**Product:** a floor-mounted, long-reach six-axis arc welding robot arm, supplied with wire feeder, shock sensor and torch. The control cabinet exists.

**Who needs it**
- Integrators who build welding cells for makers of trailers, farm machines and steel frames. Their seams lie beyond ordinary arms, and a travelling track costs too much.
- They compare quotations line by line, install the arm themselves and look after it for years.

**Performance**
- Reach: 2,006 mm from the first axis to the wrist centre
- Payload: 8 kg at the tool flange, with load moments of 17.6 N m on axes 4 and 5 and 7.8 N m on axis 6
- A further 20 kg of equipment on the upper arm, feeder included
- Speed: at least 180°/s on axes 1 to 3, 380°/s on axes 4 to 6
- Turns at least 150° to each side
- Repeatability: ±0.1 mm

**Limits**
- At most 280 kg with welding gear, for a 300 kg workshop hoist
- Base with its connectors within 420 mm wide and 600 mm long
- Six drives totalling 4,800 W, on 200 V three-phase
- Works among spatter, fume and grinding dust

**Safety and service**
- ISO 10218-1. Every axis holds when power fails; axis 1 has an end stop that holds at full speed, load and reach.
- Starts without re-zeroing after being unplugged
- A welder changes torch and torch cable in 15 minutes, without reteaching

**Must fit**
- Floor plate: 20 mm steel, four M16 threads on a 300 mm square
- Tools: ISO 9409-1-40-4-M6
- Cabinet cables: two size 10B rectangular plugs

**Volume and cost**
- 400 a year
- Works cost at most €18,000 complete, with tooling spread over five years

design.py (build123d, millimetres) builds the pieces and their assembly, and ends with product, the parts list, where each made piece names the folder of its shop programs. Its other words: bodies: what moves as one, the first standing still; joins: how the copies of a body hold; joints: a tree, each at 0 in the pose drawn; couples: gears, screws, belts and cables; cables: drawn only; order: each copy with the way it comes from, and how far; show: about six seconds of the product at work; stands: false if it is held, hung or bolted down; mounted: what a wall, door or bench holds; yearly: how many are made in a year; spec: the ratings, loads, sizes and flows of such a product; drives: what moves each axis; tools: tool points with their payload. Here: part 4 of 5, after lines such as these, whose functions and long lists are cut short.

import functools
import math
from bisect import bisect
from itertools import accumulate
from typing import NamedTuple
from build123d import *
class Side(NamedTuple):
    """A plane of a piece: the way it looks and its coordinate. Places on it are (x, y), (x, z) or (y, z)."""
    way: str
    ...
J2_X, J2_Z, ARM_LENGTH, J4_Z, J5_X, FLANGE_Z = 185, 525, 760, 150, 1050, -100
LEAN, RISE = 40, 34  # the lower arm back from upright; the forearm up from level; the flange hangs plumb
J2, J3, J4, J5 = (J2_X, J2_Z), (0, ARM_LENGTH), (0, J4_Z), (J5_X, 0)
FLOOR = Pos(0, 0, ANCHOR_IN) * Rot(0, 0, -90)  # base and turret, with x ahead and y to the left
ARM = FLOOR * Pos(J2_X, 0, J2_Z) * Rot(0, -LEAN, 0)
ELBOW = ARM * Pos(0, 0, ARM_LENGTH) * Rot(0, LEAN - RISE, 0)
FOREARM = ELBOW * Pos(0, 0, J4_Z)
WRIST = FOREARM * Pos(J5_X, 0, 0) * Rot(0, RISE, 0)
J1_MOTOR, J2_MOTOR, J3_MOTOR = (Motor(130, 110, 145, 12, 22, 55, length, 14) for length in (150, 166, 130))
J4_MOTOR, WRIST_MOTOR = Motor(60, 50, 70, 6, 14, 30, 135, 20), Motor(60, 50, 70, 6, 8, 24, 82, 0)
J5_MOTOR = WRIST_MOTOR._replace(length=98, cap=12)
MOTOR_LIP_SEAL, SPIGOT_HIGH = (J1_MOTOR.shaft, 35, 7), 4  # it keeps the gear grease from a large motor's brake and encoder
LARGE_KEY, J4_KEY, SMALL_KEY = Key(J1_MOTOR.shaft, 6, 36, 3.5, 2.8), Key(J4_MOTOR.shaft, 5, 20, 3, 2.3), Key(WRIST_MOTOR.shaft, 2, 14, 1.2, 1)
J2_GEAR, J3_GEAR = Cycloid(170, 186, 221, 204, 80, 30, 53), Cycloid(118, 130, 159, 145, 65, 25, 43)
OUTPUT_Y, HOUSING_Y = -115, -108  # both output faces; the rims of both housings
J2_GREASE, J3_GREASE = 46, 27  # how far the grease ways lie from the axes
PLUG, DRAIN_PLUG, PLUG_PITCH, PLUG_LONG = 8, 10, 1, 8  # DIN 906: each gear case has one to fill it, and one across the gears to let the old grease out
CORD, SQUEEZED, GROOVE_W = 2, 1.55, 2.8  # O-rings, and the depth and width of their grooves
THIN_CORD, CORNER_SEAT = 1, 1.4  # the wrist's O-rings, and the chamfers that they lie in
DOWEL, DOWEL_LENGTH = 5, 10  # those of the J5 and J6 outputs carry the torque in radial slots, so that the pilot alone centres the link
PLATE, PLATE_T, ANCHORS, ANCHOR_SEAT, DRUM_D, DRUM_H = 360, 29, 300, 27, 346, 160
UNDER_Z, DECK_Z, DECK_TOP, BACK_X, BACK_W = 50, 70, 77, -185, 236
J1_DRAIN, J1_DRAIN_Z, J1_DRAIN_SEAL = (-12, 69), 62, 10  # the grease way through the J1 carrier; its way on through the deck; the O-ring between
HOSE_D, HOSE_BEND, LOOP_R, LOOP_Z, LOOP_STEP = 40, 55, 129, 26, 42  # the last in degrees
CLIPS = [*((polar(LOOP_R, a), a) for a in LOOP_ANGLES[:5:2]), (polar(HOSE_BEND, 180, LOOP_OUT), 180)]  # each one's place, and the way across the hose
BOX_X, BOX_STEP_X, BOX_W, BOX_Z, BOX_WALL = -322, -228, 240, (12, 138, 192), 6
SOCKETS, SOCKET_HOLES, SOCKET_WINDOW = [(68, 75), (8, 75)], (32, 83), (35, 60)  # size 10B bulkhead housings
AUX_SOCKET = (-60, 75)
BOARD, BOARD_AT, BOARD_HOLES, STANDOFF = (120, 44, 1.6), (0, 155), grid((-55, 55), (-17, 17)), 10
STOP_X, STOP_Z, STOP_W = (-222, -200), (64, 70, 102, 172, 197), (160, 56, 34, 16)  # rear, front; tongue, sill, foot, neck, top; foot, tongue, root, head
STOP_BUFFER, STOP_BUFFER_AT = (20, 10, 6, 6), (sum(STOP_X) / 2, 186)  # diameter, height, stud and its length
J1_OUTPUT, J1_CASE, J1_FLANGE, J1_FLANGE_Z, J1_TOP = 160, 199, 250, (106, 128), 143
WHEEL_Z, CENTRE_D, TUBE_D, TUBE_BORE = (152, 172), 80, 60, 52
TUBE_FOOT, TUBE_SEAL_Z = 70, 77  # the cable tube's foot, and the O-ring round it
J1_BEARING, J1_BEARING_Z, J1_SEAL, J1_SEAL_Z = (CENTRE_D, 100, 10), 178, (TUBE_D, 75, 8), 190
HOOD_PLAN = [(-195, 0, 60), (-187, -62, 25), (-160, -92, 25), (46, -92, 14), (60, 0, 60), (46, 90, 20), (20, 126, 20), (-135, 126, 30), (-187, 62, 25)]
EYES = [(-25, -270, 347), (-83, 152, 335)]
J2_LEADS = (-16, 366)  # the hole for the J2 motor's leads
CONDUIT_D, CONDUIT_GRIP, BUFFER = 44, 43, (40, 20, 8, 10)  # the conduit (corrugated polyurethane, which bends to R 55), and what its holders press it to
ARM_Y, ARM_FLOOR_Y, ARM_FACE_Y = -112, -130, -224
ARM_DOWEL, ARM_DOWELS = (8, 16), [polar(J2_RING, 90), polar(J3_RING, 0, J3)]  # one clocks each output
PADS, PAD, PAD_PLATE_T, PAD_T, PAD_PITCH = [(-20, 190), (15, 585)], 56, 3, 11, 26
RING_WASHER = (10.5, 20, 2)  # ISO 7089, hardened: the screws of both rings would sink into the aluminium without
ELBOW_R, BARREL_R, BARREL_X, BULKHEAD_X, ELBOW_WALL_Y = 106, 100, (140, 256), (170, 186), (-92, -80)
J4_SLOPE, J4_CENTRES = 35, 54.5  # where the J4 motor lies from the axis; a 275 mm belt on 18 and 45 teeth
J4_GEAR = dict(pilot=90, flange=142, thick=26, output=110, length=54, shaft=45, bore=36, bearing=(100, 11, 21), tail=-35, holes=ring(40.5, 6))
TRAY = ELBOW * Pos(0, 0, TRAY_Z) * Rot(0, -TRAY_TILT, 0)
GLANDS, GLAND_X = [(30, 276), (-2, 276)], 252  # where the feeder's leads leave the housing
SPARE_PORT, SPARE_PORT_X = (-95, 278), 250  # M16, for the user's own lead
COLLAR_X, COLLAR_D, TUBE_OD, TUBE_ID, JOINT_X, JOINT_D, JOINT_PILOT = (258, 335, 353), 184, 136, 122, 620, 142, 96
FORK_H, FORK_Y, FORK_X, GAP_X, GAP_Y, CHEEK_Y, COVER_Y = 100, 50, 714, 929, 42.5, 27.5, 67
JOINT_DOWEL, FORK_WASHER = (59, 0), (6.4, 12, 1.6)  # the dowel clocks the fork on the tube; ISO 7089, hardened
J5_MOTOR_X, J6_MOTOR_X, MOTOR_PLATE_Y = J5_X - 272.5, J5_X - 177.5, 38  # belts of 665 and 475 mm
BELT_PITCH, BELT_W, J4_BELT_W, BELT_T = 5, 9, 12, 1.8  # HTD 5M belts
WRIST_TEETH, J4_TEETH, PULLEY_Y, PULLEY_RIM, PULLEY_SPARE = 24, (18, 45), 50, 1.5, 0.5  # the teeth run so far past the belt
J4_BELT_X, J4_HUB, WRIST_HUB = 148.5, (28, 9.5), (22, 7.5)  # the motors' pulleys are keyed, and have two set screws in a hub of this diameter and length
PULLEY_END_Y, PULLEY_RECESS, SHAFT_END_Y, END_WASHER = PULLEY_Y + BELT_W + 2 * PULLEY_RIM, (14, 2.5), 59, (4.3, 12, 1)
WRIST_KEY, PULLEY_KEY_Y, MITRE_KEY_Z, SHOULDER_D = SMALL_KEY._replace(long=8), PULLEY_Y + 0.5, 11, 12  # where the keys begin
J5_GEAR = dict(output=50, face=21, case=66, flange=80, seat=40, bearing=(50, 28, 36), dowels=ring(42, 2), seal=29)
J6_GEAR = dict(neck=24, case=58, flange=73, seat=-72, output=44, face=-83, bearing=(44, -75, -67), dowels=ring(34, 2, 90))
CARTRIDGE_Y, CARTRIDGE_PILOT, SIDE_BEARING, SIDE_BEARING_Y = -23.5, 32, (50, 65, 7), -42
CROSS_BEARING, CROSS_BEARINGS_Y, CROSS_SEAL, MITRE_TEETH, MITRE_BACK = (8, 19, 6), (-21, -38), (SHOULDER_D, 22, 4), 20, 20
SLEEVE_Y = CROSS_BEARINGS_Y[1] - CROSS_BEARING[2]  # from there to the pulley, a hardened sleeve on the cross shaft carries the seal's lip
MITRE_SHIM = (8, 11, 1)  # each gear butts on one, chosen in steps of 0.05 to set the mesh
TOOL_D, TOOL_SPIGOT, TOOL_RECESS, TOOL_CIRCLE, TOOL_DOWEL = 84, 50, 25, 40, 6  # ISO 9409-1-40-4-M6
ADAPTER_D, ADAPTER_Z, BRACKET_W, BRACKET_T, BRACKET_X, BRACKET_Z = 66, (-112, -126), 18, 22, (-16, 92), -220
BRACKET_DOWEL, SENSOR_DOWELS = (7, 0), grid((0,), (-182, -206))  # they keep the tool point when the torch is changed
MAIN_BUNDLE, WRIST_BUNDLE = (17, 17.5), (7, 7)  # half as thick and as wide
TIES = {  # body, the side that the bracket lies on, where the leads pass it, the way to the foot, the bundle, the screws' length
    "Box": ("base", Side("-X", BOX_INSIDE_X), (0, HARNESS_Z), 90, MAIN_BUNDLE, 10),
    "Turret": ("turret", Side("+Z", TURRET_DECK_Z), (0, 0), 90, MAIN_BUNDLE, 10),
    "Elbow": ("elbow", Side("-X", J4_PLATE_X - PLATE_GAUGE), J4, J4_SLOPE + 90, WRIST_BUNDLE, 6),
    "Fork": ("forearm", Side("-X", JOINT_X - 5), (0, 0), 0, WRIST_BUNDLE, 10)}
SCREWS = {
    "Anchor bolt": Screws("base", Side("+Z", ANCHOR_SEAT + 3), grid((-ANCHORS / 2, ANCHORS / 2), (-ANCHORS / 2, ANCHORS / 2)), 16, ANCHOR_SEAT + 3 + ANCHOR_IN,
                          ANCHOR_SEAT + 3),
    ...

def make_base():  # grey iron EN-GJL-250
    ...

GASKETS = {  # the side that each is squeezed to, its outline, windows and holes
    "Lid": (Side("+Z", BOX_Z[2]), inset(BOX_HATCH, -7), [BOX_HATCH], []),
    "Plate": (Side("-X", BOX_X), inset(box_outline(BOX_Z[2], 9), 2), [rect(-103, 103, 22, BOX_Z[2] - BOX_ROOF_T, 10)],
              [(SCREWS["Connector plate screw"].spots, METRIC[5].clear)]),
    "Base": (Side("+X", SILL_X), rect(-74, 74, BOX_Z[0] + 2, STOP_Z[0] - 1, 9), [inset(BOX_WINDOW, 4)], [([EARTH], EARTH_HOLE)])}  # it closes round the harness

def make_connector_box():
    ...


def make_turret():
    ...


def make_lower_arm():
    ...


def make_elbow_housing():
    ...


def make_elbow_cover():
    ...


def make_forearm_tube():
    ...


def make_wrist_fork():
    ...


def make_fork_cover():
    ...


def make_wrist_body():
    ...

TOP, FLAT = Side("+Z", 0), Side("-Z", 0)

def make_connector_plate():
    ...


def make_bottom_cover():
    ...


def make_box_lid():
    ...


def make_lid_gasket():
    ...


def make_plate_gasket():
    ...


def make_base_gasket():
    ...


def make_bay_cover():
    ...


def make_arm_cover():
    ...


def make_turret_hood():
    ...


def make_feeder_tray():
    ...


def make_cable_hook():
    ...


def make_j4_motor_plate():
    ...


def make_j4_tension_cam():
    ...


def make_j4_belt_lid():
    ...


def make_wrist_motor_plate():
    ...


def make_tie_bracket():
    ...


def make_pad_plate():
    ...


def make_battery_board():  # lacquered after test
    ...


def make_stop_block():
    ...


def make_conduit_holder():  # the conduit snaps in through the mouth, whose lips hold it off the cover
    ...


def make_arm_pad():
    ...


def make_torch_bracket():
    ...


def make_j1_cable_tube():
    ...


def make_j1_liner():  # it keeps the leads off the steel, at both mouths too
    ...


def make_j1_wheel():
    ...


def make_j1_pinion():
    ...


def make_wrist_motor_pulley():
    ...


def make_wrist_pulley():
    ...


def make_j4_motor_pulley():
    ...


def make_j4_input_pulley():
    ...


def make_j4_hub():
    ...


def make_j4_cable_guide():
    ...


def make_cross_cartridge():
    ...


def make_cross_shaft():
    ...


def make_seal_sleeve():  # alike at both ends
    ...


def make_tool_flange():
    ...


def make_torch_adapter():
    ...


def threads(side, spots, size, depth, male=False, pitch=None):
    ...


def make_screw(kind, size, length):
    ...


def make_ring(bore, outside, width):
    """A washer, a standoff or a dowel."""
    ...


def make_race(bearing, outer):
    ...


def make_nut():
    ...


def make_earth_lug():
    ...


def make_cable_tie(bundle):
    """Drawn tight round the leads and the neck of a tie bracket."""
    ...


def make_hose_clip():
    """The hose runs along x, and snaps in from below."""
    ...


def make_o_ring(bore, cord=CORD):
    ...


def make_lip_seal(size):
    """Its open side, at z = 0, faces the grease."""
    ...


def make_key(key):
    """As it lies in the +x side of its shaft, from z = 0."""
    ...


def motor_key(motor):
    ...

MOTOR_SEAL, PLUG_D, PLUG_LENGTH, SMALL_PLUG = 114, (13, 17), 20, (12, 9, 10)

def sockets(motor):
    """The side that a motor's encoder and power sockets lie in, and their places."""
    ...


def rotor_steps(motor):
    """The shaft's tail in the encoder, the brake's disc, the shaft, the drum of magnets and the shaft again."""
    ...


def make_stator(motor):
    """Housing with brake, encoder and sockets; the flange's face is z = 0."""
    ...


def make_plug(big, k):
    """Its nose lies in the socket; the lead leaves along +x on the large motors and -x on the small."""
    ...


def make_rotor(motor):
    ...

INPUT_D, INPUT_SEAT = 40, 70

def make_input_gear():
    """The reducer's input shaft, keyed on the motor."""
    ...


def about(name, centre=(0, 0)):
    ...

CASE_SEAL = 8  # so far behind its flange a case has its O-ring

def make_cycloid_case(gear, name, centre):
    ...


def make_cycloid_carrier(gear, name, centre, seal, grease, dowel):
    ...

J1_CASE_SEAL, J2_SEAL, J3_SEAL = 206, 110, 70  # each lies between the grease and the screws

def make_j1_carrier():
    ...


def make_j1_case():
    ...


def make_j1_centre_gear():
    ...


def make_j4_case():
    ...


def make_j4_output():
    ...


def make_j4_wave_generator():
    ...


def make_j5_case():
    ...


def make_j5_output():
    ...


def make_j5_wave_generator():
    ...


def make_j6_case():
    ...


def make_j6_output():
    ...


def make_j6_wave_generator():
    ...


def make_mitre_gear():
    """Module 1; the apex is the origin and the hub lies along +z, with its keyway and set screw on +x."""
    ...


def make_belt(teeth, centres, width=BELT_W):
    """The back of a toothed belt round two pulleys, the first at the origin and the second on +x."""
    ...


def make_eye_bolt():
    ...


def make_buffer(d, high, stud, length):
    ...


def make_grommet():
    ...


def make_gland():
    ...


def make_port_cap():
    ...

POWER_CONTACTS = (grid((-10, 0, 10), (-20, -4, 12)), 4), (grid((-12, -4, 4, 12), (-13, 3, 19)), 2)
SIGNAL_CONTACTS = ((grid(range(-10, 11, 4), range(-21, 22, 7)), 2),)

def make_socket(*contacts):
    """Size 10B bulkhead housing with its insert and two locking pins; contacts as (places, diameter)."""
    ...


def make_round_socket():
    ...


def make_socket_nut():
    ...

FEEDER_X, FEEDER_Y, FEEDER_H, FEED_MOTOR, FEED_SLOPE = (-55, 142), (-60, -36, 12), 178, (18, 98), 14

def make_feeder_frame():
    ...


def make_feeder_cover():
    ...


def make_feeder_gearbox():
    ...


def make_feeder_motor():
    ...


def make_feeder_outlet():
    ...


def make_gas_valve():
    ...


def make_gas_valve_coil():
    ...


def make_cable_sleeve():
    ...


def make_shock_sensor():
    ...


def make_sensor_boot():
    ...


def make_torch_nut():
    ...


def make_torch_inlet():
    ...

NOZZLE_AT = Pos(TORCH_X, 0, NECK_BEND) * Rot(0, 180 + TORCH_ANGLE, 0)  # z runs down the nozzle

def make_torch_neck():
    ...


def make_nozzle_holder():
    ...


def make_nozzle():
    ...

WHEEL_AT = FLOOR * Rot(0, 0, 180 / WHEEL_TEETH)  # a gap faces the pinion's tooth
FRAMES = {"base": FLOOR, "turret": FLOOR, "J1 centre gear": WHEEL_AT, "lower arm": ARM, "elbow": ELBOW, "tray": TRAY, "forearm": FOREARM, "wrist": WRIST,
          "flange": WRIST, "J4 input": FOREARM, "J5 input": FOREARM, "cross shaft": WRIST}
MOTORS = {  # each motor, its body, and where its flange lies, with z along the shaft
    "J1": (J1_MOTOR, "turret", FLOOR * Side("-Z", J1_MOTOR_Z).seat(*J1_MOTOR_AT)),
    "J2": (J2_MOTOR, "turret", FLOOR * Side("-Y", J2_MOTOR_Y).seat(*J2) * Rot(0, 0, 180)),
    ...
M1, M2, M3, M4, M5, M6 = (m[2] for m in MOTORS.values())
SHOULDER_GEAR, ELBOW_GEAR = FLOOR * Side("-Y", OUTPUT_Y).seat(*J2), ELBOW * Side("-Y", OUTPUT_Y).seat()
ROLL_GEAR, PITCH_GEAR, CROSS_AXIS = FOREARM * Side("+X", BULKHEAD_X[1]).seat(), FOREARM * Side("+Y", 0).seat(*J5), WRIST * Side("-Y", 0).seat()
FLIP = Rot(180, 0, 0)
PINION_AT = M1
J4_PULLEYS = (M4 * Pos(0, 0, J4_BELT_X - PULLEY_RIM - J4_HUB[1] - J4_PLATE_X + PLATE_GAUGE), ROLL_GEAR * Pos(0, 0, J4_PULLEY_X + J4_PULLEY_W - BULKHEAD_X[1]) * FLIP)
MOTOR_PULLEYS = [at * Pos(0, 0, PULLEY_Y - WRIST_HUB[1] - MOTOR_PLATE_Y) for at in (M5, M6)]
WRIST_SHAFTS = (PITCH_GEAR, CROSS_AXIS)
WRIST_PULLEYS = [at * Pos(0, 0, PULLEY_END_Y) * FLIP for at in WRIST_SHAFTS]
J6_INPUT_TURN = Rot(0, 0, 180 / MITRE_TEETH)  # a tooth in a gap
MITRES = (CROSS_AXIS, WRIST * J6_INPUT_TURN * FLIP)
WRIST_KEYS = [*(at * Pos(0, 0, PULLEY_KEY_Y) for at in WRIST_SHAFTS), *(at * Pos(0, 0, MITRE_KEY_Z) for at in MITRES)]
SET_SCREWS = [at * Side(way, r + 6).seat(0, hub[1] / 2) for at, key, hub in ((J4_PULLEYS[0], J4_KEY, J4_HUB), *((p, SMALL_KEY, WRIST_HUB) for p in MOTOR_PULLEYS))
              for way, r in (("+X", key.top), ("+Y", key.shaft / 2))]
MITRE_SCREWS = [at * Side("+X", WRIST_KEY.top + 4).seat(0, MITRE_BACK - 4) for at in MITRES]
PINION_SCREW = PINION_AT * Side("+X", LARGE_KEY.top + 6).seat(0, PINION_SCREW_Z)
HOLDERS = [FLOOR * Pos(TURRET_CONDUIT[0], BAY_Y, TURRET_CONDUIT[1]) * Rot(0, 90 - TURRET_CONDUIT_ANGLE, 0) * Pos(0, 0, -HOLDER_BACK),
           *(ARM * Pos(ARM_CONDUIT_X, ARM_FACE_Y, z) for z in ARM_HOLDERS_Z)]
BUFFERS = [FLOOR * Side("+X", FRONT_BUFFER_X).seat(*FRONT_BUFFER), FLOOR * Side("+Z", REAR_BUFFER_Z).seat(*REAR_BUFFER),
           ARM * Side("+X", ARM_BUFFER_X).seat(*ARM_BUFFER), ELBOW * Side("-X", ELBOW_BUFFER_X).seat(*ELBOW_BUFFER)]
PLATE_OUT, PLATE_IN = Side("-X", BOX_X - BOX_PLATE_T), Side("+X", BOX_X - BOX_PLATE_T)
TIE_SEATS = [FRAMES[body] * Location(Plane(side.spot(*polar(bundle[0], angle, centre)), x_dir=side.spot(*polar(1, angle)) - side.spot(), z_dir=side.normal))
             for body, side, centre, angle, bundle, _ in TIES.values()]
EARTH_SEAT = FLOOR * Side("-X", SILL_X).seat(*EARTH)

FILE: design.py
DOWEL_SEATS = [WRIST * side.seat(*s) * Pos(0, 0, -DOWEL_LENGTH / 2)
               for side, gear in ((Side("+Y", J5_GEAR["face"]), J5_GEAR), (Side("+Z", J6_GEAR["face"]), J6_GEAR)) for s in gear["dowels"]]
TORCH_DOWEL_SEATS = [WRIST * side.seat(*s) * Pos(0, 0, -DOWEL_LENGTH / 2)
                     for side, spots in ((Side("+Z", ADAPTER_Z[0]), [BRACKET_DOWEL]), (Side("+X", BRACKET_X[1]), SENSOR_DOWELS)) for s in spots]
STOP_BUFFERS = [FLOOR * Side(way, 0).up(STOP_W[3] / 2).seat(*STOP_BUFFER_AT) for way in ("+Y", "-Y")]
SUNK = Pos(0, 0, CORD / 2 - SQUEEZED)  # an O-ring on the floor of its groove
CORNERED = Pos(0, 0, CORNER_SEAT * (1 - math.sqrt(0.5)))  # a thin one in its chamfer


def seats(name):
    s = SCREWS[name]
    return [FRAMES[s.body] * s.side.seat(*spot) for spot in s.spots]


def screws(name):
    s = SCREWS[name]
    return [place * make_screw(s.kind, s.size, s.length) for place in seats(name)]


def washers(name, size):
    return [place * Pos(0, 0, -size[2]) * make_ring(*size) for place in seats(name)]


def plugs(big, k):
    plug = make_plug(big, k)
    return [at * Pos(sockets(motor)[0].spot(*sockets(motor)[1][k])) * plug for motor, _, at in MOTORS.values() if (motor.frame > 100) == big]


if __name__ == "__main__":
    cover, wrist_pulley, motor_plate, holder, arm_pad, mitre = make_fork_cover(), make_wrist_pulley(), make_wrist_motor_plate(), make_conduit_holder(), make_arm_pad(), make_mitre_gear()
    input_gear, buffer, eye = make_input_gear(), make_buffer(*BUFFER), make_eye_bolt()
    tie_bracket, pad_plate, hose_clip, small_pulley = make_tie_bracket(), make_pad_plate(), make_hose_clip(), make_wrist_motor_pulley()
    assembly = Compound(children=[
        FLOOR * make_base(),  # Base-1
        *[FLOOR * Pos(x, y, ANCHOR_SEAT) * make_ring(17, 30, 3) for x, y in SCREWS["Anchor bolt"].spots],  # Anchor washer
        FLOOR * make_bottom_cover(),  # Bottom cover-1
        *[FLOOR * Pos(*at, LOOP_Z) * Rot(0, 0, across + 90) * hose_clip for at, across in CLIPS],  # Hose clip
        FLOOR * make_stop_block(),  # Stop block-1
        *[at * make_buffer(*STOP_BUFFER) for at in STOP_BUFFERS],  # Stop buffer
        FLOOR * make_connector_box(),  # Connector box-1
        FLOOR * make_connector_plate(),  # Connector plate-1
        FLOOR * make_box_lid(),  # Box lid-1
        FLOOR * make_lid_gasket(),  # Lid gasket-1
        FLOOR * make_plate_gasket(),  # Plate gasket-1
        FLOOR * make_base_gasket(),  # Base gasket-1
        *washers("Earth bolt", FORK_WASHER),  # Earth washer
        FLOOR * PLATE_OUT.seat(*SOCKETS[0]) * make_socket(*POWER_CONTACTS),  # Power socket-1
        FLOOR * PLATE_OUT.seat(*SOCKETS[1]) * make_socket(*SIGNAL_CONTACTS),  # Signal socket-1
        EARTH_SEAT * make_earth_lug(),  # Earth lug-1
        *[at * tie_bracket for at in TIE_SEATS],  # Tie bracket
        *[at * make_cable_tie(MAIN_BUNDLE) for at in TIE_SEATS[:2]],  # Main tie
        *[at * make_cable_tie(WRIST_BUNDLE) for at in TIE_SEATS[2:]],  # Wrist tie
        FLOOR * PLATE_OUT.seat(*AUX_SOCKET) * make_round_socket(),  # Feeder socket-1
        FLOOR * Side("+X", BOX_X).seat(*AUX_SOCKET) * make_socket_nut(),  # Socket nut-1
        *[FLOOR * PLATE_IN.seat(*s) * make_ring(3, 4.2, STANDOFF) for s in SCREWS["Board screw"].spots],  # Standoff
        FLOOR * PLATE_IN.up(STANDOFF).seat(*BOARD_AT) * make_battery_board(),  # Battery board-1
        FLOOR * make_j1_cable_tube(),  # J1 cable tube-1
        FLOOR * make_j1_liner(),  # J1 liner-1
        FLOOR * make_j1_carrier(),  # J1 reducer carrier-1
        FLOOR * make_j1_case(),  # J1 reducer case-1
        WHEEL_AT * make_j1_centre_gear(),  # J1 centre gear-1
        FLOOR * Pos(0, 0, TUBE_SEAL_Z) * make_o_ring(TUBE_FOOT),  # J1 tube O-ring-1
        FLOOR * Side("-Z", DECK_Z).seat(*J1_DRAIN) * SUNK * make_o_ring(J1_DRAIN_SEAL),  # J1 drain O-ring-1
        FLOOR * Side("+Z", J1_FLANGE_Z[1]).seat() * SUNK * make_o_ring(J1_CASE_SEAL),  # J1 case O-ring-1
        WHEEL_AT * make_j1_wheel(),  # J1 wheel-1
        FLOOR * Pos(0, 0, J1_BEARING_Z) * make_race(J1_BEARING, False),  # J1 bearing inner ring-1
        FLOOR * Pos(0, 0, J1_BEARING_Z) * make_race(J1_BEARING, True),  # J1 bearing outer ring-1
        FLOOR * Pos(0, 0, J1_SEAL_Z) * make_lip_seal(J1_SEAL),  # J1 lip seal-1
        FLOOR * make_turret(),  # Turret-1
        M1 * make_stator(J1_MOTOR),  # J1 motor-1
        M1 * make_rotor(J1_MOTOR),  # J1 rotor-1
        PINION_AT * make_j1_pinion(),  # J1 pinion-1
        PINION_SCREW * make_screw("ISO4026", 5, 6),  # Pinion set screw-1
        *[at * motor_key(J1_MOTOR) for at in (M1, M2, M3)],  # Key
        *[at * SUNK * make_o_ring(MOTOR_SEAL) for at in (M1, M2, M3)],  # Motor O-ring
        *[at * Pos(0, 0, SPIGOT_HIGH) * FLIP * make_lip_seal(MOTOR_LIP_SEAL) for at in (M1, M2, M3)],  # Motor lip seal
        *plugs(True, 1),  # Large plug
        *plugs(True, 0),  # Large encoder plug
        FLOOR * make_turret_hood(),  # Turret hood-1
        FLOOR * make_bay_cover(),  # Bay cover-1
        *[at * holder for at in HOLDERS],  # Conduit holder
        *[FLOOR * Pos(*at) * Rot(0, 0, turn) * eye for at, turn in zip(EYES, (90, 0))],  # Eye bolt
        *[at * buffer for at in BUFFERS],  # Buffer
        FLOOR * Side("+Y", HOOD_PLAN[6][1]).seat(*J2_LEADS) * make_grommet(),  # Grommet-1
        SHOULDER_GEAR * make_cycloid_case(J2_GEAR, "J2 case screw", J2),  # J2 reducer case-1
        ARM * Side("-Y", OUTPUT_Y).seat() * make_cycloid_carrier(J2_GEAR, "J2 ring screw", (0, 0), J2_SEAL, J2_GREASE, ARM_DOWELS[0]),  # J2 reducer carrier-1
        SHOULDER_GEAR * SUNK * make_o_ring(J2_SEAL),  # J2 output O-ring-1
        SHOULDER_GEAR * Pos(0, 0, -J2_GEAR.far - CASE_SEAL) * make_o_ring(J2_GEAR.case - 2 * CORD),  # J2 case O-ring-1
        M2 * make_stator(J2_MOTOR),  # J2 motor-1
        M2 * make_rotor(J2_MOTOR),  # J2 rotor-1
        M2 * input_gear,  # J2 input gear-1
        *[at * Pos(0, 0, INPUT_SEAT) * make_screw("ISO4762", 6, 30) for at in (M2, M3)],  # Input gear screw
        ARM * make_lower_arm(),  # Lower arm-1
        *[ARM * Side("+Y", OUTPUT_Y - ARM_DOWEL[1] / 2).seat(*at) * make_ring(0, *ARM_DOWEL) for at in ARM_DOWELS],  # Arm dowel
        ARM * make_arm_cover(),  # Arm cover-1
        *[ARM * Side("-Y", ARM_FLOOR_Y).seat(*s) * make_ring(*RING_WASHER) for s in SCREWS["J2 ring screw"].spots + SCREWS["J3 ring screw"].spots],  # Ring washer
        *[ARM * Side("+Y", ARM_Y).seat(*at) * pad_plate for at in PADS],  # Pad plate
        *[ARM * Side("+Y", ARM_Y + PAD_PLATE_T).seat(*at) * arm_pad for at in PADS],  # Arm pad
        ELBOW * make_elbow_housing(),  # Elbow housing-1
        ELBOW * make_elbow_cover(),  # Elbow cover-1
        *[ELBOW * Side("+X", GLAND_X).seat(*at) * make_gland() for at in GLANDS],  # Gland
        ELBOW * Side("+X", SPARE_PORT_X).seat(*SPARE_PORT) * make_port_cap(),  # Port cap-1
        ELBOW_GEAR * make_cycloid_case(J3_GEAR, "J3 case screw", (0, 0)),  # J3 reducer case-1
        ARM * Side("-Y", OUTPUT_Y).seat(*J3) * make_cycloid_carrier(J3_GEAR, "J3 ring screw", J3, J3_SEAL, J3_GREASE, ARM_DOWELS[1]),  # J3 reducer carrier-1
        ELBOW_GEAR * SUNK * make_o_ring(J3_SEAL),  # J3 output O-ring-1
        ELBOW_GEAR * Pos(0, 0, -J3_GEAR.far - CASE_SEAL) * make_o_ring(J3_GEAR.case - 2 * CORD),  # J3 case O-ring-1
        M3 * make_stator(J3_MOTOR),  # J3 motor-1
        M3 * make_rotor(J3_MOTOR),  # J3 rotor-1
        M3 * input_gear,  # J3 input gear-1
        ROLL_GEAR * make_j4_case(),  # J4 reducer case-1
        ROLL_GEAR * make_j4_output(),  # J4 reducer output-1
        ROLL_GEAR * make_j4_wave_generator(),  # J4 wave generator-1
        ELBOW * make_j4_motor_plate(),  # J4 motor plate-1
        ELBOW * make_j4_tension_cam(),  # J4 tension cam-1
        ELBOW * make_j4_belt_lid(),  # J4 belt lid-1
        M4 * make_stator(J4_MOTOR),  # J4 motor-1
        M4 * make_rotor(J4_MOTOR),  # J4 rotor-1
        M4 * motor_key(J4_MOTOR),  # J4 key-1
        J4_PULLEYS[0] * make_j4_motor_pulley(),  # J4 motor pulley-1

        J4_PULLEYS[1] * make_j4_input_pulley(),  # J4 input pulley-1
        ROLL_GEAR * Rot(0, 0, J4_SLOPE) * Pos(0, 0, J4_BELT_X - BULKHEAD_X[1]) * make_belt(J4_TEETH[::-1], J4_CENTRES, J4_BELT_W),  # J4 belt-1
        FOREARM * make_j4_hub(),  # J4 hub-1
        FOREARM * make_j4_cable_guide(),  # J4 cable guide-1
        FOREARM * make_forearm_tube(),  # Forearm tube-1
        FOREARM * make_wrist_fork(),  # Wrist fork-1
        FOREARM * Side("+X", JOINT_X - DOWEL_LENGTH / 2).seat(*JOINT_DOWEL) * make_ring(0, DOWEL, DOWEL_LENGTH),  # Fork dowel-1
        *washers("Fork screw", FORK_WASHER),  # Fork washer
        *[at * cover for at in (FOREARM, FOREARM * FLIP)],  # Fork cover
        *[at * motor_plate for at in (M5, M6)],  # Wrist motor plate
        M5 * make_stator(J5_MOTOR),  # J5 motor-1
        M5 * make_rotor(J5_MOTOR),  # J5 rotor-1
        M6 * make_stator(WRIST_MOTOR),  # J6 motor-1
        M6 * make_rotor(WRIST_MOTOR),  # J6 rotor-1
        *plugs(False, 1),  # Small plug
        *plugs(False, 0),  # Small encoder plug
        *[at * motor_key(WRIST_MOTOR) for at in (M5, M6)],  # Small key
        *[at * small_pulley for at in MOTOR_PULLEYS],  # Wrist motor pulley
        *[at * make_key(WRIST_KEY) for at in WRIST_KEYS],  # Wrist key
        *[at * wrist_pulley for at in WRIST_PULLEYS],  # Wrist pulley
        *washers("J5 pulley screw", END_WASHER) + washers("J6 pulley screw", END_WASHER),  # End washer
        *[at * make_screw("ISO4026", 4, 6) for at in SET_SCREWS],  # Pulley set screw
        M5 * Pos(0, 0, PULLEY_Y + PULLEY_RIM - MOTOR_PLATE_Y) * make_belt((WRIST_TEETH, WRIST_TEETH), J5_X - J5_MOTOR_X),  # J5 belt-1
        M6 * Pos(0, 0, PULLEY_Y + PULLEY_RIM - MOTOR_PLATE_Y) * make_belt((WRIST_TEETH, WRIST_TEETH), J5_X - J6_MOTOR_X),  # J6 belt-1
        PITCH_GEAR * make_j5_case(),  # J5 reducer case-1
        WRIST * Side("+Y", 0).seat() * make_j5_output(),  # J5 reducer output-1
        PITCH_GEAR * make_j5_wave_generator(),  # J5 wave generator-1
        WRIST * make_wrist_body(),  # Wrist body-1
        WRIST * make_cross_cartridge(),  # Cross cartridge-1
        WRIST * make_cross_shaft(),  # Cross shaft-1
        CROSS_AXIS * Pos(0, 0, -SLEEVE_Y) * make_seal_sleeve(),  # Seal sleeve-1
        *[CROSS_AXIS * Pos(0, 0, -y) * make_race(CROSS_BEARING, False) for y in CROSS_BEARINGS_Y],  # Cross bearing inner ring
        *[CROSS_AXIS * Pos(0, 0, -y) * make_race(CROSS_BEARING, True) for y in CROSS_BEARINGS_Y],  # Cross bearing outer ring
        CROSS_AXIS * Pos(0, 0, -SIDE_BEARING_Y) * make_race(SIDE_BEARING, False),  # Side bearing inner ring-1
        CROSS_AXIS * Pos(0, 0, -SIDE_BEARING_Y) * make_race(SIDE_BEARING, True),  # Side bearing outer ring-1
        *[at * mitre for at in MITRES],  # Mitre gear
        *[at * Pos(0, 0, MITRE_BACK) * make_ring(*MITRE_SHIM) for at in MITRES],  # Mitre shim
        CROSS_AXIS * Pos(0, 0, FORK_Y - 0.5 - CROSS_SEAL[2]) * make_lip_seal(CROSS_SEAL),  # Cross lip seal-1
        WRIST * Side("+Y", CARTRIDGE_Y).seat() * CORNERED * make_o_ring(CARTRIDGE_PILOT, THIN_CORD),  # Cartridge O-ring-1
        WRIST * Side("-Y", J5_GEAR["face"]).seat() * SUNK * make_o_ring(J5_GEAR["seal"]),  # J5 output O-ring-1
        WRIST * Pos(0, 0, J6_GEAR["seat"]) * CORNERED * make_o_ring(J6_GEAR["case"], THIN_CORD),  # J6 case O-ring-1
        *[at * make_screw("ISO4026", 4, 4) for at in MITRE_SCREWS],  # Mitre set screw
        WRIST * make_j6_case(),  # J6 reducer case-1
        WRIST * make_j6_output(),  # J6 reducer output-1
        WRIST * J6_INPUT_TURN * make_j6_wave_generator(),  # J6 wave generator-1
        *[at * make_ring(0, DOWEL, DOWEL_LENGTH) for at in DOWEL_SEATS],  # Output dowel
        WRIST * make_tool_flange(),  # Tool flange-1
        WRIST * Pos(-TOOL_CIRCLE / 2, 0, FLANGE_Z - 6) * make_ring(0, TOOL_DOWEL, 12),  # Tool dowel-1
        WRIST * make_torch_adapter(),  # Torch adapter-1
        WRIST * make_torch_bracket(),  # Torch bracket-1
        *[at * make_ring(0, DOWEL, DOWEL_LENGTH) for at in TORCH_DOWEL_SEATS],  # Torch dowel
        WRIST * make_shock_sensor(),  # Shock sensor-1
        WRIST * make_sensor_boot(),  # Sensor boot-1
        WRIST * make_torch_inlet(),  # Torch inlet-1
        WRIST * make_torch_nut(),  # Torch nut-1
        WRIST * make_torch_neck(),  # Torch neck-1
        WRIST * NOZZLE_AT * make_nozzle_holder(),  # Nozzle holder-1
        WRIST * NOZZLE_AT * make_nozzle(),  # Nozzle-1
        TRAY * make_feeder_tray(),  # Feeder tray-1
        TRAY * make_cable_hook(),  # Cable hook-1
        *[TRAY * Pos(*at, 0) * make_nut() for at in SCREWS["Hook screw"].spots],  # Hook nut
        TRAY * make_feeder_frame(),  # Feeder frame-1
        TRAY * make_feeder_cover(),  # Feeder cover-1
        TRAY * make_feeder_gearbox(),  # Feeder gearbox-1
        TRAY * Pos(FEED_MOTOR[0], 0, FEED_MOTOR[1]) * Rot(0, -FEED_SLOPE, 0) * make_feeder_motor(),  # Feeder motor-1
        TRAY * make_feeder_outlet(),  # Feeder outlet-1
        TRAY * make_gas_valve(),  # Gas valve-1
        TRAY * make_gas_valve_coil(),  # Gas valve coil-1
        TRAY * make_cable_sleeve(),  # Cable sleeve-1
        *screws("Anchor bolt"),  # Anchor bolt
        *screws("J1 output screw"),  # J1 output screw
        *screws("Cable tube screw"),  # Cable tube screw
        *screws("Clip screw"),  # Clip screw
        *screws("Bottom cover screw"),  # Bottom cover screw
        *screws("Stop block screw"),  # Stop block screw
        *screws("J1 drain plug"),  # J1 drain plug
        *screws("Earth bolt"),  # Earth bolt
        *screws("Box screw"),  # Box screw
        *screws("Earth screw"),  # Earth screw
        *screws("Connector plate screw"),  # Connector plate screw
        *screws("Box lid screw"),  # Box lid screw
        *screws("Socket screw"),  # Socket screw
        *screws("Board screw"),  # Board screw
        *screws("J1 case screw"),  # J1 case screw
        *screws("Wheel screw"),  # Wheel screw
        *screws("J1 motor screw"),  # J1 motor screw
        *screws("Hood rear screw"),  # Hood rear screw
        *screws("Hood front screw"),  # Hood front screw
        *screws("Bay cover screw"),  # Bay cover screw
        *screws("Bay cover bolt"),  # Bay cover bolt
        *screws("Bay holder screw"),  # Bay holder screw
        *screws("J2 case screw"),  # J2 case screw
        *screws("J2 motor screw"),  # J2 motor screw
        *screws("J2 ring screw"),  # J2 ring screw
        *screws("J3 ring screw"),  # J3 ring screw
        *screws("Arm cover screw"),  # Arm cover screw
        *screws("Arm holder screw"),  # Arm holder screw
        *screws("Pad screw"),  # Pad screw
        *screws("J1 grease plug"),  # J1 grease plug
        *screws("J2 grease plug"),  # J2 grease plug
        *screws("J3 grease plug"),  # J3 grease plug
        *screws("Arm grease plug"),  # Arm grease plug
        *screws("J3 case screw"),  # J3 case screw
        *screws("J3 motor screw"),  # J3 motor screw
        *screws("Elbow cover screw"),  # Elbow cover screw
        *screws("J4 case screw"),  # J4 case screw
        *screws("J4 plate screw"),  # J4 plate screw
        *screws("J4 cam screw"),  # J4 cam screw
        *screws("J4 lid screw"),  # J4 lid screw
        *screws("J4 pulley screw"),  # J4 pulley screw
        *screws("J4 motor screw"),  # J4 motor screw
        *screws("Tray screw"),  # Tray screw
        *screws("Feeder screw"),  # Feeder screw
        *screws("Hook screw"),  # Hook screw
        *screws("Hub screw"),  # Hub screw
        *screws("Guide screw"),  # Guide screw
        *screws("Collar screw"),  # Collar screw
        *screws("Fork screw"),  # Fork screw
        *screws("J5 case screw"),  # J5 case screw
        *screws("J5 plate screw"),  # J5 plate screw
        *screws("J6 plate screw"),  # J6 plate screw
        *screws("J5 pulley screw"),  # J5 pulley screw
        *screws("J6 pulley screw"),  # J6 pulley screw
        *screws("J5 motor screw"),  # J5 motor screw
        *screws("J6 motor screw"),  # J6 motor screw
        *screws("J5 output screw"),  # J5 output screw
        *screws("Cartridge screw"),  # Cartridge screw
        *screws("J6 case screw"),  # J6 case screw
        *screws("Wrist grease plug"),  # Wrist grease plug
        *screws("Wrist drain plug"),  # Wrist drain plug
        *screws("Flange screw"),  # Flange screw
        *screws("Adapter screw"),  # Adapter screw
        *screws("Bracket screw"),  # Bracket screw
        *screws("Sensor screw"),  # Sensor screw
        *screws("Left cover screw"),  # Left cover screw
        *screws("Right cover screw"),  # Right cover screw
        *screws("Box tie screw"),  # Box tie screw
        *screws("Turret tie screw"),  # Turret tie screw
        *screws("Elbow tie screw"),  # Elbow tie screw
        *screws("Fork tie screw"),  # Fork tie screw
    ])


# ---------------------------------------------------------------- product

def copies(name, count=None):
    return [f"{name}-{k + 1}" for k in range(count or len(SCREWS[name].spots))]


def one(*names):
    return [n if n[-1].isdigit() and "-" in n[-3:] else n + "-1" for n in names]


def point(frame, *xyz):
    return [round(v, 3) for v in (frame * Pos(*xyz)).position]


def way(frame, *xyz):
    return [round(v, 6) for v in ((frame * Pos(*xyz)).position - frame.position).normalized()]


PAINT, BLACK = "#d9e2bd paint", "#221d20 paint"  # Munsell 10GY 9/1
CAST, STEEL_SHEET, ALLOY = "aluminium A356", "steel DC01", "aluminium 6061-T6"
MADE = {
    "Base": ("cast iron", PAINT), "Turret": ("ductile iron", PAINT), "Lower arm": (CAST, PAINT), "Elbow housing": (CAST, PAINT), "Elbow cover": (CAST, PAINT),
    "Forearm tube": (CAST, PAINT), "Wrist fork": (CAST, PAINT), "Fork cover": (CAST, PAINT), "Wrist body": (CAST, PAINT), "Connector box": (CAST, PAINT),
    "Connector plate": ("mild steel S235", PAINT), "Box lid": (STEEL_SHEET, PAINT), "Turret hood": (STEEL_SHEET, PAINT), "Bay cover": (STEEL_SHEET, PAINT),
    "Arm cover": (STEEL_SHEET, PAINT), "Feeder tray": ("structural steel S355", PAINT), "Cable hook": ("mild steel S235", PAINT),
    "Stop block": ("structural steel S355", PAINT),
    "J4 motor plate": ("mild steel S235", "zinc steel"), "Wrist motor plate": ("mild steel S235", "zinc steel"), "Battery board": ("FR4", "green plastic"),
    "J1 cable tube": ("steel C45", "blackened steel"), "J1 wheel": ("alloy steel 42CrMo4", "steel"), "J1 pinion": ("alloy steel 42CrMo4", "steel"),
    "Conduit holder": (ALLOY, "aluminium"), "Arm pad": ("rubber NBR", "black rubber"), "J4 motor pulley": (ALLOY, "aluminium"),
    "J4 input pulley": (ALLOY, "aluminium"),
    "Wrist pulley": (ALLOY, "aluminium"), "J4 hub": (ALLOY, "aluminium"), "J4 cable guide": ("acetal (POM)", "white plastic"),
    "Cross cartridge": ("steel C45", "steel"),
    "Cross shaft": ("steel C45", "steel"), "Tool flange": ("steel C45", "blackened steel"), "Torch adapter": (ALLOY, "aluminium"),
    "Torch bracket": (ALLOY, "#34303c paint"),
    "Tie bracket": ("mild steel S235", "zinc steel"), "Pad plate": ("mild steel S235", BLACK), "J1 liner": ("acetal (POM)", "white plastic"),
    **{f"{name} gasket": ("foam", "black rubber") for name in GASKETS},
    "Bottom cover": (STEEL_SHEET, PAINT), "J4 belt lid": (STEEL_SHEET, "zinc steel"), "J4 tension cam": ("mild steel S235", "zinc steel"),
    "Wrist motor pulley": (ALLOY, "aluminium"), "Seal sleeve": ("bearing steel 100Cr6", "steel")}


def unit(name, **parts):
    """The pieces of one bought unit, as piece=(finish, material, grams, threads)."""
    return {piece.replace("_", " "): {"bought": name, "finish": p[0], "material": p[1], "grams": p[2], **({"threads": p[3]} if len(p) > 3 else {})}
            for piece, p in parts.items()}


def servo(axis, watts, torque, grams):
    motor = MOTORS[axis][0]
    winding = f"wound for {5000 if motor.frame > 100 else 6000} rpm at most"
    name = f"{axis} AC servo motor 200 V {watts} W, {torque} N m, {motor.frame} frame, {winding}, with 24 V brake, thermal protector and 17-bit absolute encoder"
    rotor = round(0.00785 * sum(math.pi / 4 * d * d * (b - a) for d, a, b in rotor_steps(motor)))
    shaft = ("steel", "steel", rotor, *([threads(TOP.up(motor.out), [(0, 0)], 6, 18)] if motor.frame > 100 else []))
    return unit(name, **{axis + "_motor": (BLACK, "aluminium", grams - rotor), axis + "_rotor": shaft})


STEEL = ("steel", "steel")
BOUGHT = {
    **servo("J1", 1300, 6.2, 7600), **servo("J2", 1800, 8.6, 9800), **servo("J3", 1000, 4.8, 6800), **servo("J4", 400, 1.27, 1700),
    **servo("J5", 200, 0.64, 1150), **servo("J6", 100, 0.32, 850),
    **unit("hollow cycloidal reducer 36.75:1, 1176 N m, with main bearings for 3920 N m of tilt, oil seal and centre gear", J1_reducer_case=(*STEEL, 8500),
           J1_reducer_carrier=(*STEEL, 10000, threads(Side("-Z", DECK_Z), SCREWS["J1 output screw"].spots, 12, 25)),
           J1_centre_gear=(*STEEL, 1300, threads(Side("+Z", WHEEL_Z[0]), SCREWS["Wheel screw"].spots, 5, WHEEL_Z[0] - J1_TOP))),
    **unit("cycloidal reducer 145:1, 1225 N m, with main bearings, oil seal and input gear", J2_reducer_case=(*STEEL, 5400),
           J2_reducer_carrier=(*STEEL, 8500, threads(TOP, about("J2 ring screw"), 10, 20)), J2_input_gear=(*STEEL, 520)),
    **unit("cycloidal reducer 105:1, 412 N m, with main bearings, oil seal and input gear", J3_reducer_case=(*STEEL, 2400),
           J3_reducer_carrier=(*STEEL, 3900, threads(TOP, about("J3 ring screw", J3), 10, 20)), J3_input_gear=(*STEEL, 520)),
    **unit("hollow strain wave reducer size 32, 30:1, sealed, with crossed roller bearing", J4_reducer_case=(*STEEL, 1600),
           J4_reducer_output=(*STEEL, 1000, threads(TOP.up(J4_GEAR["length"]), SCREWS["Hub screw"].spots, 5, 12)),
           J4_wave_generator=(*STEEL, 480, threads(Side("-Z", J4_GEAR["tail"]), J4_GEAR["holes"], 3, 6))),
    **unit("flat strain wave reducer size 20, 80:1, sealed, with crossed roller bearing and keyed input shaft", J5_reducer_case=(*STEEL, 410),
           J5_reducer_output=(*STEEL, 170, threads(Side("-Z", J5_GEAR["face"]), SCREWS["J5 output screw"].spots, 4, 9)),
           J5_wave_generator=(*STEEL, 70, threads(TOP.up(SHAFT_END_Y), [(0, 0)], 4, 10))),
    **unit("flat strain wave reducer size 17, 50:1, sealed, with crossed roller bearing and keyed input shaft", J6_reducer_case=(*STEEL, 330),
           J6_reducer_output=(*STEEL, 130, threads(Side("-Z", J6_GEAR["face"]), SCREWS["Flange screw"].spots, 3, 8)), J6_wave_generator=(*STEEL, 70)),
    **unit("ball bearing 6816, 80 x 100 x 10", J1_bearing_inner_ring=(*STEEL, 55), J1_bearing_outer_ring=(*STEEL, 95)),
    **unit("sealed ball bearing 6810-2RS C3, 50 x 65 x 7", Side_bearing_inner_ring=(*STEEL, 18), Side_bearing_outer_ring=(*STEEL, 34)),
    "Cross bearing inner ring": {"bought": "BEARING 698"}, "Cross bearing outer ring": {"bought": "BEARING 698"},
    **unit("rotary shaft seal 60 x 75 x 8, NBR", J1_lip_seal=("black rubber", "rubber NBR", 14)),
    **unit("rotary shaft seal 22 x 35 x 7, FKM", Motor_lip_seal=("black rubber", "rubber FKM", 6)),
    **unit("rotary shaft seal 12 x 22 x 4, FKM", Cross_lip_seal=("black rubber", "rubber FKM", 2)),
    **unit("shim ring 8 x 11, graded 0.8 to 1.2", Mitre_shim=(*STEEL, 0.35)),
    "Cartridge O-ring": {"bought": f"ORING {CARTRIDGE_PILOT}x{THIN_CORD}"}, "J6 case O-ring": {"bought": f"ORING {J6_GEAR['case']}x{THIN_CORD}"},
    **{name: {"bought": f"ORING {bore}x{CORD}"} for name, bore in (
        ("J1 tube O-ring", TUBE_FOOT), ("J1 case O-ring", J1_CASE_SEAL), ("J2 output O-ring", J2_SEAL), ("J3 output O-ring", J3_SEAL),
        ("Motor O-ring", MOTOR_SEAL), ("J1 drain O-ring", J1_DRAIN_SEAL), ("J5 output O-ring", J5_GEAR["seal"]),
        ("J2 case O-ring", J2_GEAR.case - 2 * CORD), ("J3 case O-ring", J3_GEAR.case - 2 * CORD))},
    **{name: {"bought": f"parallel key DIN 6885 A {k.w} x {k.w} x {k.long}", "finish": "steel", "material": "steel", "grams": round(0.0075 * k.w ** 2 * k.long, 1)}
       for name, k in (("Key", LARGE_KEY), ("J4 key", J4_KEY), ("Small key", SMALL_KEY), ("Wrist key", WRIST_KEY))},
    **unit("large washer ISO 7093, 4.3 x 12 x 1, hardened", End_washer=("blackened steel", "steel", 0.8)),
    **unit("snap pipe clip 40", Hose_clip=("grey plastic", "PA6", 6)),
    **unit("blanking cap M16 x 1.5", Port_cap=("nickel", "brass", 30, threads(TOP, [(0, 0)], 16, 8, True, 1.5))),
    **unit("hardened mitre gear, module 1, 20 teeth, bore 8 with keyway", Mitre_gear=(*STEEL, 19, threads(Side("+X", 8), [(0, MITRE_BACK - 4)], 4, 4))),
    **unit("toothed belt 275-5M-12", J4_belt=("black rubber", "rubber", 12)), **unit("toothed belt 665-5M-9", J5_belt=("black rubber", "rubber", 22)),
    **unit("toothed belt 475-5M-9", J6_belt=("black rubber", "rubber", 16)),
    **unit("keyed servo power plug M17, 250 V, 20 A steady and 40 A peak", Large_plug=("black plastic", "PA6", 25)),
    **unit("keyed encoder plug M12, 30 V 2 A", Large_encoder_plug=("black plastic", "PA6", 15)),
    **unit("keyed servo power plug, 250 V, 6 A", Small_plug=("black plastic", "PA6", 4)),
    **unit("keyed encoder plug, 30 V 1 A", Small_encoder_plug=("grey plastic", "PA6", 4)),
    **unit("modular bulkhead socket size 10B, 250 V, 9 poles of 40 A, 12 poles of 10 A and earth", Power_socket=("grey paint", "aluminium", 190)),
    **unit("bulkhead socket size 10B, 42 poles and earth, 250 V 10 A", Signal_socket=("grey paint", "aluminium", 190)),
    **unit("angled ring terminal M6, 4 mm2", Earth_lug=("tin", "copper", 3)),
    **unit("cable tie 7.6 x 200", Main_tie=("black plastic", "PA6", 2)), **unit("cable tie 7.6 x 120", Wrist_tie=("black plastic", "PA6", 1)),
    **unit("round panel socket M20 with nut, 10 poles, 60 V 10 A", Feeder_socket=("nickel", "brass", 45, threads(TOP, [(0, 0)], 20, 14, True, 1.5)),
           Socket_nut=("nickel", "brass", 5, threads(TOP.up(4), [(0, 0)], 20, 4, False, 1.5))),
    **unit("eye bolt DIN 580 M12", Eye_bolt=("#c9a070 steel", "steel", 170, threads(TOP, [(0, 0)], 12, 20.5, True))),
    **unit("urethane buffer 40 x 20 with steel base and M8 stud", Buffer=("#e2b865 plastic", "TPU", 45, threads(TOP, [(0, 0)], 8, 10, True))),
    **unit("urethane buffer 20 x 10 with steel base and M6 stud", Stop_buffer=("#e2b865 plastic", "TPU", 8, threads(TOP, [(0, 0)], *STOP_BUFFER[2:], True))),
    **unit("rubber grommet 24 x 19", Grommet=("black rubber", "rubber", 5)),
    **unit("four-roll MAG feeder unit 42 V 110 W, insulated, with gas valve and torch connection",
           Feeder_frame=("#3a2628 paint", "PA6-GF30", 1900, threads(FLAT, SCREWS["Feeder screw"].spots, 6, 16)), Feeder_cover=("#8f8a96 plastic", "PC", 150),
           Feeder_gearbox=("grey paint", "aluminium", 700), Feeder_motor=(BLACK, "steel", 1300), Feeder_outlet=("brass", "brass", 110),
           Gas_valve=("aluminium", "aluminium", 60), Gas_valve_coil=("black plastic", "PA6", 70), Cable_sleeve=("#2f8fc0 plastic", "PVC", 160)),
    **unit("air-cooled MAG torch 350 A with insulated shock sensor",
           Shock_sensor=("aluminium", "aluminium", 520, threads(Side("-X", BRACKET_X[1]), SCREWS["Sensor screw"].spots, 6, 14)),
           Sensor_boot=("#2a2630 plastic", "PA6-GF30", 300),
           Torch_inlet=("#ece8e2 plastic", "PA6", 120), Torch_nut=("brass", "brass", 200), Torch_neck=("chrome", "brass", 170),
           Nozzle_holder=("brass", "brass", 50), Nozzle=("nickel", "copper", 60)),
    **{name: {"bought": f"{s.kind} M{s.size}x{s.length}", "finish": "blackened steel"} for name, s in SCREWS.items()},
    **{name: {"bought": f"taper plug DIN 906 M{s.size} x {PLUG_PITCH}", "finish": "steel", "material": "steel", "grams": round(s.size ** 2 / 30),
              "threads": threads(TOP, [(0, 0)], s.size, s.length, True, PLUG_PITCH)} for name, s in SCREWS.items() if s.kind == "DIN906"},
    "Earth bolt": {"bought": "ISO4017 M6x10", "finish": "zinc steel"}, "Earth washer": {"bought": "ISO7089 M6", "finish": "zinc steel"},
    "Fork washer": {"bought": "ISO7089 M6", "finish": "blackened steel"},
    "Ring washer": {"bought": "ISO7089 M10", "finish": "blackened steel"},
    **{name: {"bought": f"ISO2338 {DOWEL}x{DOWEL_LENGTH}"} for name in ("Output dowel", "Fork dowel", "Torch dowel")},
    "Anchor bolt": {"bought": f"ISO4762 M16x{SCREWS['Anchor bolt'].length}", "finish": "#b8906a steel"},
    "Anchor washer": {"bought": "ISO7089 M16", "finish": "#b8906a steel"},
    "Gland": {"bought": "GLAND M12", "finish": "brass"}, "Standoff": {"bought": f"STANDOFF M3x{STANDOFF}"}, "Hook nut": {"bought": "ISO7040 M6"},
    "Tool dowel": {"bought": "ISO2338 6x12"}, "Arm dowel": {"bought": "ISO2338 {}x{}".format(*ARM_DOWEL)}, "Input gear screw": {"bought": "ISO4762 M6x30"},
    "Pinion set screw": {"bought": "ISO4026 M5x6"}, "Pulley set screw": {"bought": "ISO4026 M4x6"}, "Mitre set screw": {"bought": "ISO4026 M4x4"}}


def fasteners(*bodies):
    return [c for name, s in SCREWS.items() if s.body in bodies for c in copies(name)]


AT_SHOULDER = len(SCREWS["J2 ring screw"].spots)
RING_SCREWS = AT_SHOULDER + len(SCREWS["J3 ring screw"].spots)
FORK_WASHERS = copies("Fork washer", len(SCREWS["Fork screw"].spots))
HOSE_CLIPS = copies("Hose clip", len(CLIPS))
FEEDER = ["Feeder frame", "Feeder cover", "Feeder gearbox", "Feeder motor", "Feeder outlet", "Gas valve", "Gas valve coil", "Cable sleeve"]
BODIES = {
    "base": one("Base", "Stop block", "Connector box", "Connector plate", "Box lid", "Feeder socket", "Socket nut", "Battery board", "J1 cable tube",
                "J1 reducer carrier", "J1 tube O-ring", "J1 drain O-ring", "J1 liner", "Lid gasket", "Plate gasket", "Base gasket", "Earth washer",
                "Power socket", "Signal socket", "Earth lug", "Tie bracket", "Main tie", "Bottom cover")
    + HOSE_CLIPS + copies("Anchor washer", 4) + copies("Stop buffer", 2) + copies("Standoff", 4) + fasteners("base"),
    "turret": one("Turret", "J1 reducer case", "J1 case O-ring", "J1 bearing outer ring", "J1 lip seal", "J1 motor", "Turret hood", "Bay cover",
                  "Conduit holder", "Grommet", "J2 reducer case", "J2 case O-ring", "J2 motor", "Tie bracket-2", "Main tie-2")
    + [c for name in ("Motor O-ring", "Motor lip seal", "Large plug", "Large encoder plug", "Eye bolt", "Buffer") for c in copies(name, 2)] + fasteners("turret"),
    "J1 centre gear": one("J1 centre gear", "J1 wheel", "J1 bearing inner ring") + fasteners("J1 centre gear"),
    "J1 rotor": one("J1 rotor", "J1 pinion", "Pinion set screw", "Key"),
    "J2 rotor": one("J2 rotor", "J2 input gear", "Key-2", "Input gear screw"),
    "lower arm": one("Lower arm", "Arm cover", "J2 reducer carrier", "J3 reducer carrier", "J2 output O-ring", "J3 output O-ring", "Conduit holder-2",
                     "Conduit holder-3", "Buffer-3")
    + copies("Arm dowel", 2) + copies("Pad plate", 2) + copies("Arm pad", 2) + copies("Ring washer", RING_SCREWS) + fasteners("lower arm"),
    "elbow": one("Elbow housing", "Elbow cover", "J3 reducer case", "J3 case O-ring", "Tie bracket-3", "Wrist tie", "J3 motor", "Motor O-ring-3",
                 "Motor lip seal-3", "Large plug-3", "Large encoder plug-3", "J4 reducer case", "J4 motor plate", "J4 motor", "J4 belt", "Small plug",
                 "Small encoder plug", "J4 tension cam", "J4 belt lid", "Buffer-4", "Port cap", "Feeder tray", "Cable hook", *FEEDER)
    + copies("Gland", 2) + copies("Hook nut", 2) + fasteners("elbow", "tray"),
    "J3 rotor": one("J3 rotor", "J3 input gear", "Key-3", "Input gear screw-2"),
    "J4 rotor": one("J4 rotor", "J4 key", "J4 motor pulley", "Pulley set screw", "Pulley set screw-2"),
    "J4 input": one("J4 wave generator", "J4 input pulley") + fasteners("J4 input"),
    "forearm": one("Forearm tube", "J4 reducer output", "J4 hub", "J4 cable guide", "Wrist fork", "J5 motor", "J6 motor", "J5 belt", "J6 belt",
                   "J5 reducer case", "Side bearing outer ring", "Tie bracket-4", "Wrist tie-2", "Fork dowel")
    + copies("Fork cover", 2) + copies("Wrist motor plate", 2) + copies("Small plug", 3)[1:] + copies("Small encoder plug", 3)[1:] + FORK_WASHERS
    + fasteners("forearm"),
    "J5 rotor": one("J5 rotor", "Small key", "Wrist motor pulley", "Pulley set screw-3", "Pulley set screw-4"),
    "J5 input": one("J5 wave generator", "Wrist key", "Wrist pulley", "End washer") + fasteners("J5 input"),
    "J6 rotor": one("J6 rotor", "Small key-2", "Wrist motor pulley-2", "Pulley set screw-5", "Pulley set screw-6"),
    "wrist": one("Wrist body", "J5 reducer output", "Cross cartridge", "Side bearing inner ring", "J6 reducer case", "Cross lip seal", "Cartridge O-ring",
                 "J5 output O-ring", "J6 case O-ring")
    + copies("Output dowel", 2) + copies("Cross bearing outer ring", 2) + fasteners("wrist"),
    "cross shaft": one("Cross shaft", "Seal sleeve", "Wrist key-2", "Wrist pulley-2", "End washer-2", "Wrist key-3", "Mitre gear", "Mitre shim", "Mitre set screw")
    + copies("Cross bearing inner ring", 2) + fasteners("cross shaft"),
    "J6 input": one("J6 wave generator", "Wrist key-4", "Mitre gear-2", "Mitre shim-2", "Mitre set screw-2"),
    "flange": one("Tool flange", "J6 reducer output", "Output dowel-3", "Output dowel-4", "Tool dowel", "Torch adapter", "Torch bracket", "Shock sensor",
                  "Sensor boot", "Torch inlet", "Torch nut", "Torch neck", "Nozzle holder", "Nozzle") + copies("Torch dowel", 3) + fasteners("flange")}


def hinge(name, on, moves, frame, axis=(0, 0, 1), span=None):
    return {"name": name, "type": "hinge", "on": on, "moves": moves, "at": point(frame, 0, 0, 0), "axis": way(frame, *axis),
            **({"range": span} if span else {})}


# As on any such arm, the controller keeps the torch off the robot: J3 folds right down only with the torch turned away from the turret,
# J5 reaches 230 only with the torch turned aside, and J6 turns right round only with the flange tilted away from the fork.
JOINTS = [
    hinge("J1", "base", "turret", FLOOR, span=[-170, 170]),
    hinge("J2", "turret", "lower arm", ARM, (0, 1, 0), [-100 + LEAN, 155 + LEAN]),
    hinge("J3", "lower arm", "elbow", ELBOW, (0, -1, 0), [-80 + LEAN - RISE, 180 + LEAN - RISE]),
    hinge("J4", "elbow", "forearm", FOREARM, (1, 0, 0), [-180, 180]),
    hinge("J5", "forearm", "wrist", WRIST, (0, -1, 0), [-50 + RISE, 230 + RISE]),
    hinge("J6", "wrist", "flange", WRIST, span=[-360, 360]),
    *(hinge(f"{axis} motor", body, f"{axis} rotor", at) for axis, (_, body, at) in MOTORS.items()),
    hinge("J1 input", "turret", "J1 centre gear", FLOOR),
    hinge("J4 input", "elbow", "J4 input", ROLL_GEAR),
    hinge("J5 input", "forearm", "J5 input", PITCH_GEAR),
    hinge("cross shaft", "wrist", "cross shaft", CROSS_AXIS),
    hinge("J6 input", "wrist", "J6 input", WRIST * FLIP)]

UP, DOWN, REAR, AHEAD, LEFT, RIGHT = (0, 0, 1), (0, 0, -1), (-1, 0, 0), (1, 0, 0), (0, 1, 0), (0, -1, 0)


def put(names, frame=None, toward=UP, travel=150):
    names = one(names) if isinstance(names, str) else one(*names)
    return {"put": names, **({"from": way(frame, *toward), "travel": travel} if frame else {})}


def driven(name, travel=150):
    s = SCREWS[name]
    return put(copies(name), FRAMES[s.body], tuple(s.side.normal), travel)


def stepped(names, frame, first, near, second, far):
    return {"put": names, "path": [[round(v * length, 3) for v in way(frame, *toward)] for toward, length in ((first, near), (second, far))]}


def group(name, steps, frame, toward, travel):
    return [{"group": name, "steps": steps}, {"put": ["@" + name], "from": way(frame, *toward), "travel": travel}]


def plugged(axis):
    k, big = "J1 J2 J3 J4 J5 J6".split().index(axis) % 3, MOTORS[axis][0].frame > 100
    return put([f"{'Large' if big else 'Small'} {kind}-{k + 1}" for kind in ("plug", "encoder plug")], MOTORS[axis][2], AHEAD if big else REAR, 40)


def large_motor(k, *more):
    at = MOTORS[f"J{k}"][2]
    return [put([f"J{k} motor", f"J{k} rotor"]), put([f"Motor O-ring-{k}", f"Motor lip seal-{k}"], at), put(f"Key-{k}", at, AHEAD), plugged(f"J{k}"), *more]


def motor_pulley_on(k, key, name):
    """The key, pulley and set screws of the J4 (k = 0), J5 or J6 motor."""
    at = MOTORS[f"J{k + 4}"][2]
    return [put(key, at, AHEAD, 40), put(name, at, UP, 40), put(f"Pulley set screw-{2 * k + 1}", at, AHEAD, 40), put(f"Pulley set screw-{2 * k + 2}", at, LEFT, 40)]


def wrist_pulley_on(axis, k):
    at = WRIST_SHAFTS[k - 1]
    return [put(f"Wrist key-{k}", at, AHEAD, 80), put(f"Wrist pulley-{k}", at, UP, 40), put(f"End washer-{k}", at, UP, 40), driven(f"{axis} pulley screw")]


def mitre_on(k):
    at = MITRES[k - 1]
    return [put(f"Mitre shim-{k}", at, DOWN), put(f"Wrist key-{k + 2}", at, AHEAD), put(f"Mitre gear-{k}", at, DOWN), put(f"Mitre set screw-{k}", at, AHEAD)]

def wrist_motor(axis, k, side):
    """Its plate is screwed tight last, with the belt taut."""
    at = MOTORS[axis][2]
    return [*group(f"{axis} drive", [put([f"{axis} motor", f"{axis} rotor"]), plugged(axis), put(f"Wrist motor plate-{k}", at), driven(f"{axis} motor screw"),
                                    *motor_pulley_on(k, f"Small key-{k}", f"Wrist motor pulley-{k}")], FOREARM, side, 160),
            belted(f"{axis} belt"), driven(f"{axis} plate screw")]


def belted(name):
    return {"put": one(name), "in_place": "wound"}  # it is hooked over the driven pulley, and tensioned by the motor's plate in its slots


def sprung(name):
    return {"put": one(name), "in_place": "opened"}  # an O-ring is eased into its groove


def tied(name):
    k = list(TIES).index(name)
    tie = f"{'Main' if k < 2 else 'Wrist'} tie-{k % 2 + 1}"
    return [put(f"Tie bracket-{k + 1}", TIE_SEATS[k], UP, 200), driven(f"{name} tie screw", 200), {"put": [tie], "in_place": "tied"}]


ORDER = [
    put("Base"), driven("J1 drain plug"), put(HOSE_CLIPS, FLOOR, DOWN), driven("Clip screw"),
    *group("turret", [
        put("Turret"), put("J1 lip seal", FLOOR, DOWN),
        *group("J1 reducer", [put(["J1 reducer case", "J1 reducer carrier"]), put("J1 case O-ring", FLOOR), sprung("J1 tube O-ring"),
                              put("J1 drain O-ring", FLOOR, DOWN),
                              # the centre gear comes loose with the reducer, and stands on the press's table for its wheel and bearing
                              *group("J1 input", [put("J1 centre gear"), put("J1 wheel", FLOOR), driven("Wheel screw"),
                                                  put(["J1 bearing inner ring", "J1 bearing outer ring"], FLOOR)], FLOOR, UP, 150)], FLOOR, DOWN, 150),
        driven("J1 case screw"), driven("J1 grease plug", 260),
        *group("J1 drive", large_motor(1, put("J1 pinion", M1), put("Pinion set screw", M1, AHEAD)), FLOOR, UP, 300), driven("J1 motor screw", 260)], FLOOR,
        UP, 200),
    driven("J1 output screw"), put("J1 cable tube", FLOOR, DOWN, 240), driven("Cable tube screw"), put("J1 liner", FLOOR, UP, 380), *tied("Turret"),
    put("Bottom cover", FLOOR, DOWN), driven("Bottom cover screw"),
    *(stepped([f"{name}-{k + 1}" for k in pair], FLOOR, UP, 60, out, 250) for name in ("Anchor washer", "Anchor bolt")
      for pair, out in (((0, 2), RIGHT), ((1, 3), LEFT))),
    *group("connector box", [put("Connector box"), *(put(f"{name} gasket", FLOOR, tuple(side.normal)) for name, (side, *_) in GASKETS.items()),
                             put("Earth washer", FLOOR, LEFT), driven("Earth bolt")], FLOOR, REAR, 150),
    driven("Box screw", 200), put("Earth lug", FLOOR, REAR, 200), driven("Earth screw", 200), *tied("Box"),
    *group("connector plate", [put("Connector plate"), put(copies("Standoff", 4), FLOOR, AHEAD), put(["Power socket", "Signal socket"], FLOOR, REAR),
                               driven("Socket screw"), put("Feeder socket", FLOOR, REAR), put("Socket nut", FLOOR, AHEAD),
                               put("Battery board", FLOOR, AHEAD), driven("Board screw")], FLOOR, REAR, 100),
    driven("Connector plate screw"), put("Box lid", FLOOR), driven("Box lid screw"),
    *group("J1 stop", [put("Stop block"), *(put(name, at) for name, at in zip(copies("Stop buffer", 2), STOP_BUFFERS))], FLOOR, UP, 400),
    driven("Stop block screw", 400),
    put(copies("Eye bolt", 2), FLOOR), put("Buffer-1", FLOOR, AHEAD), put("Buffer-2", FLOOR), put("Grommet", FLOOR, LEFT),
    *group("J2 reducer", [put(["J2 reducer case", "J2 reducer carrier"]), put("Arm dowel", FLOOR, RIGHT), sprung("J2 case O-ring")], FLOOR, RIGHT, 150),
    driven("J2 case screw"), put("J2 output O-ring", FLOOR, RIGHT),
    *group("J2 drive", large_motor(2, put("J2 input gear", M2), put("Input gear screw-1", M2)), FLOOR, LEFT, 200), driven("J2 motor screw", 240),
    driven("J2 grease plug", 240),
    *group("lower arm", [put("Lower arm"), put(copies("Pad plate", 2), ARM, LEFT), put(copies("Arm pad", 2), ARM, LEFT), driven("Pad screw"),
                         put("Buffer-3", ARM, AHEAD)], FLOOR, RIGHT, 200),
    put(copies("Ring washer", AT_SHOULDER), ARM, RIGHT), driven("J2 ring screw"),
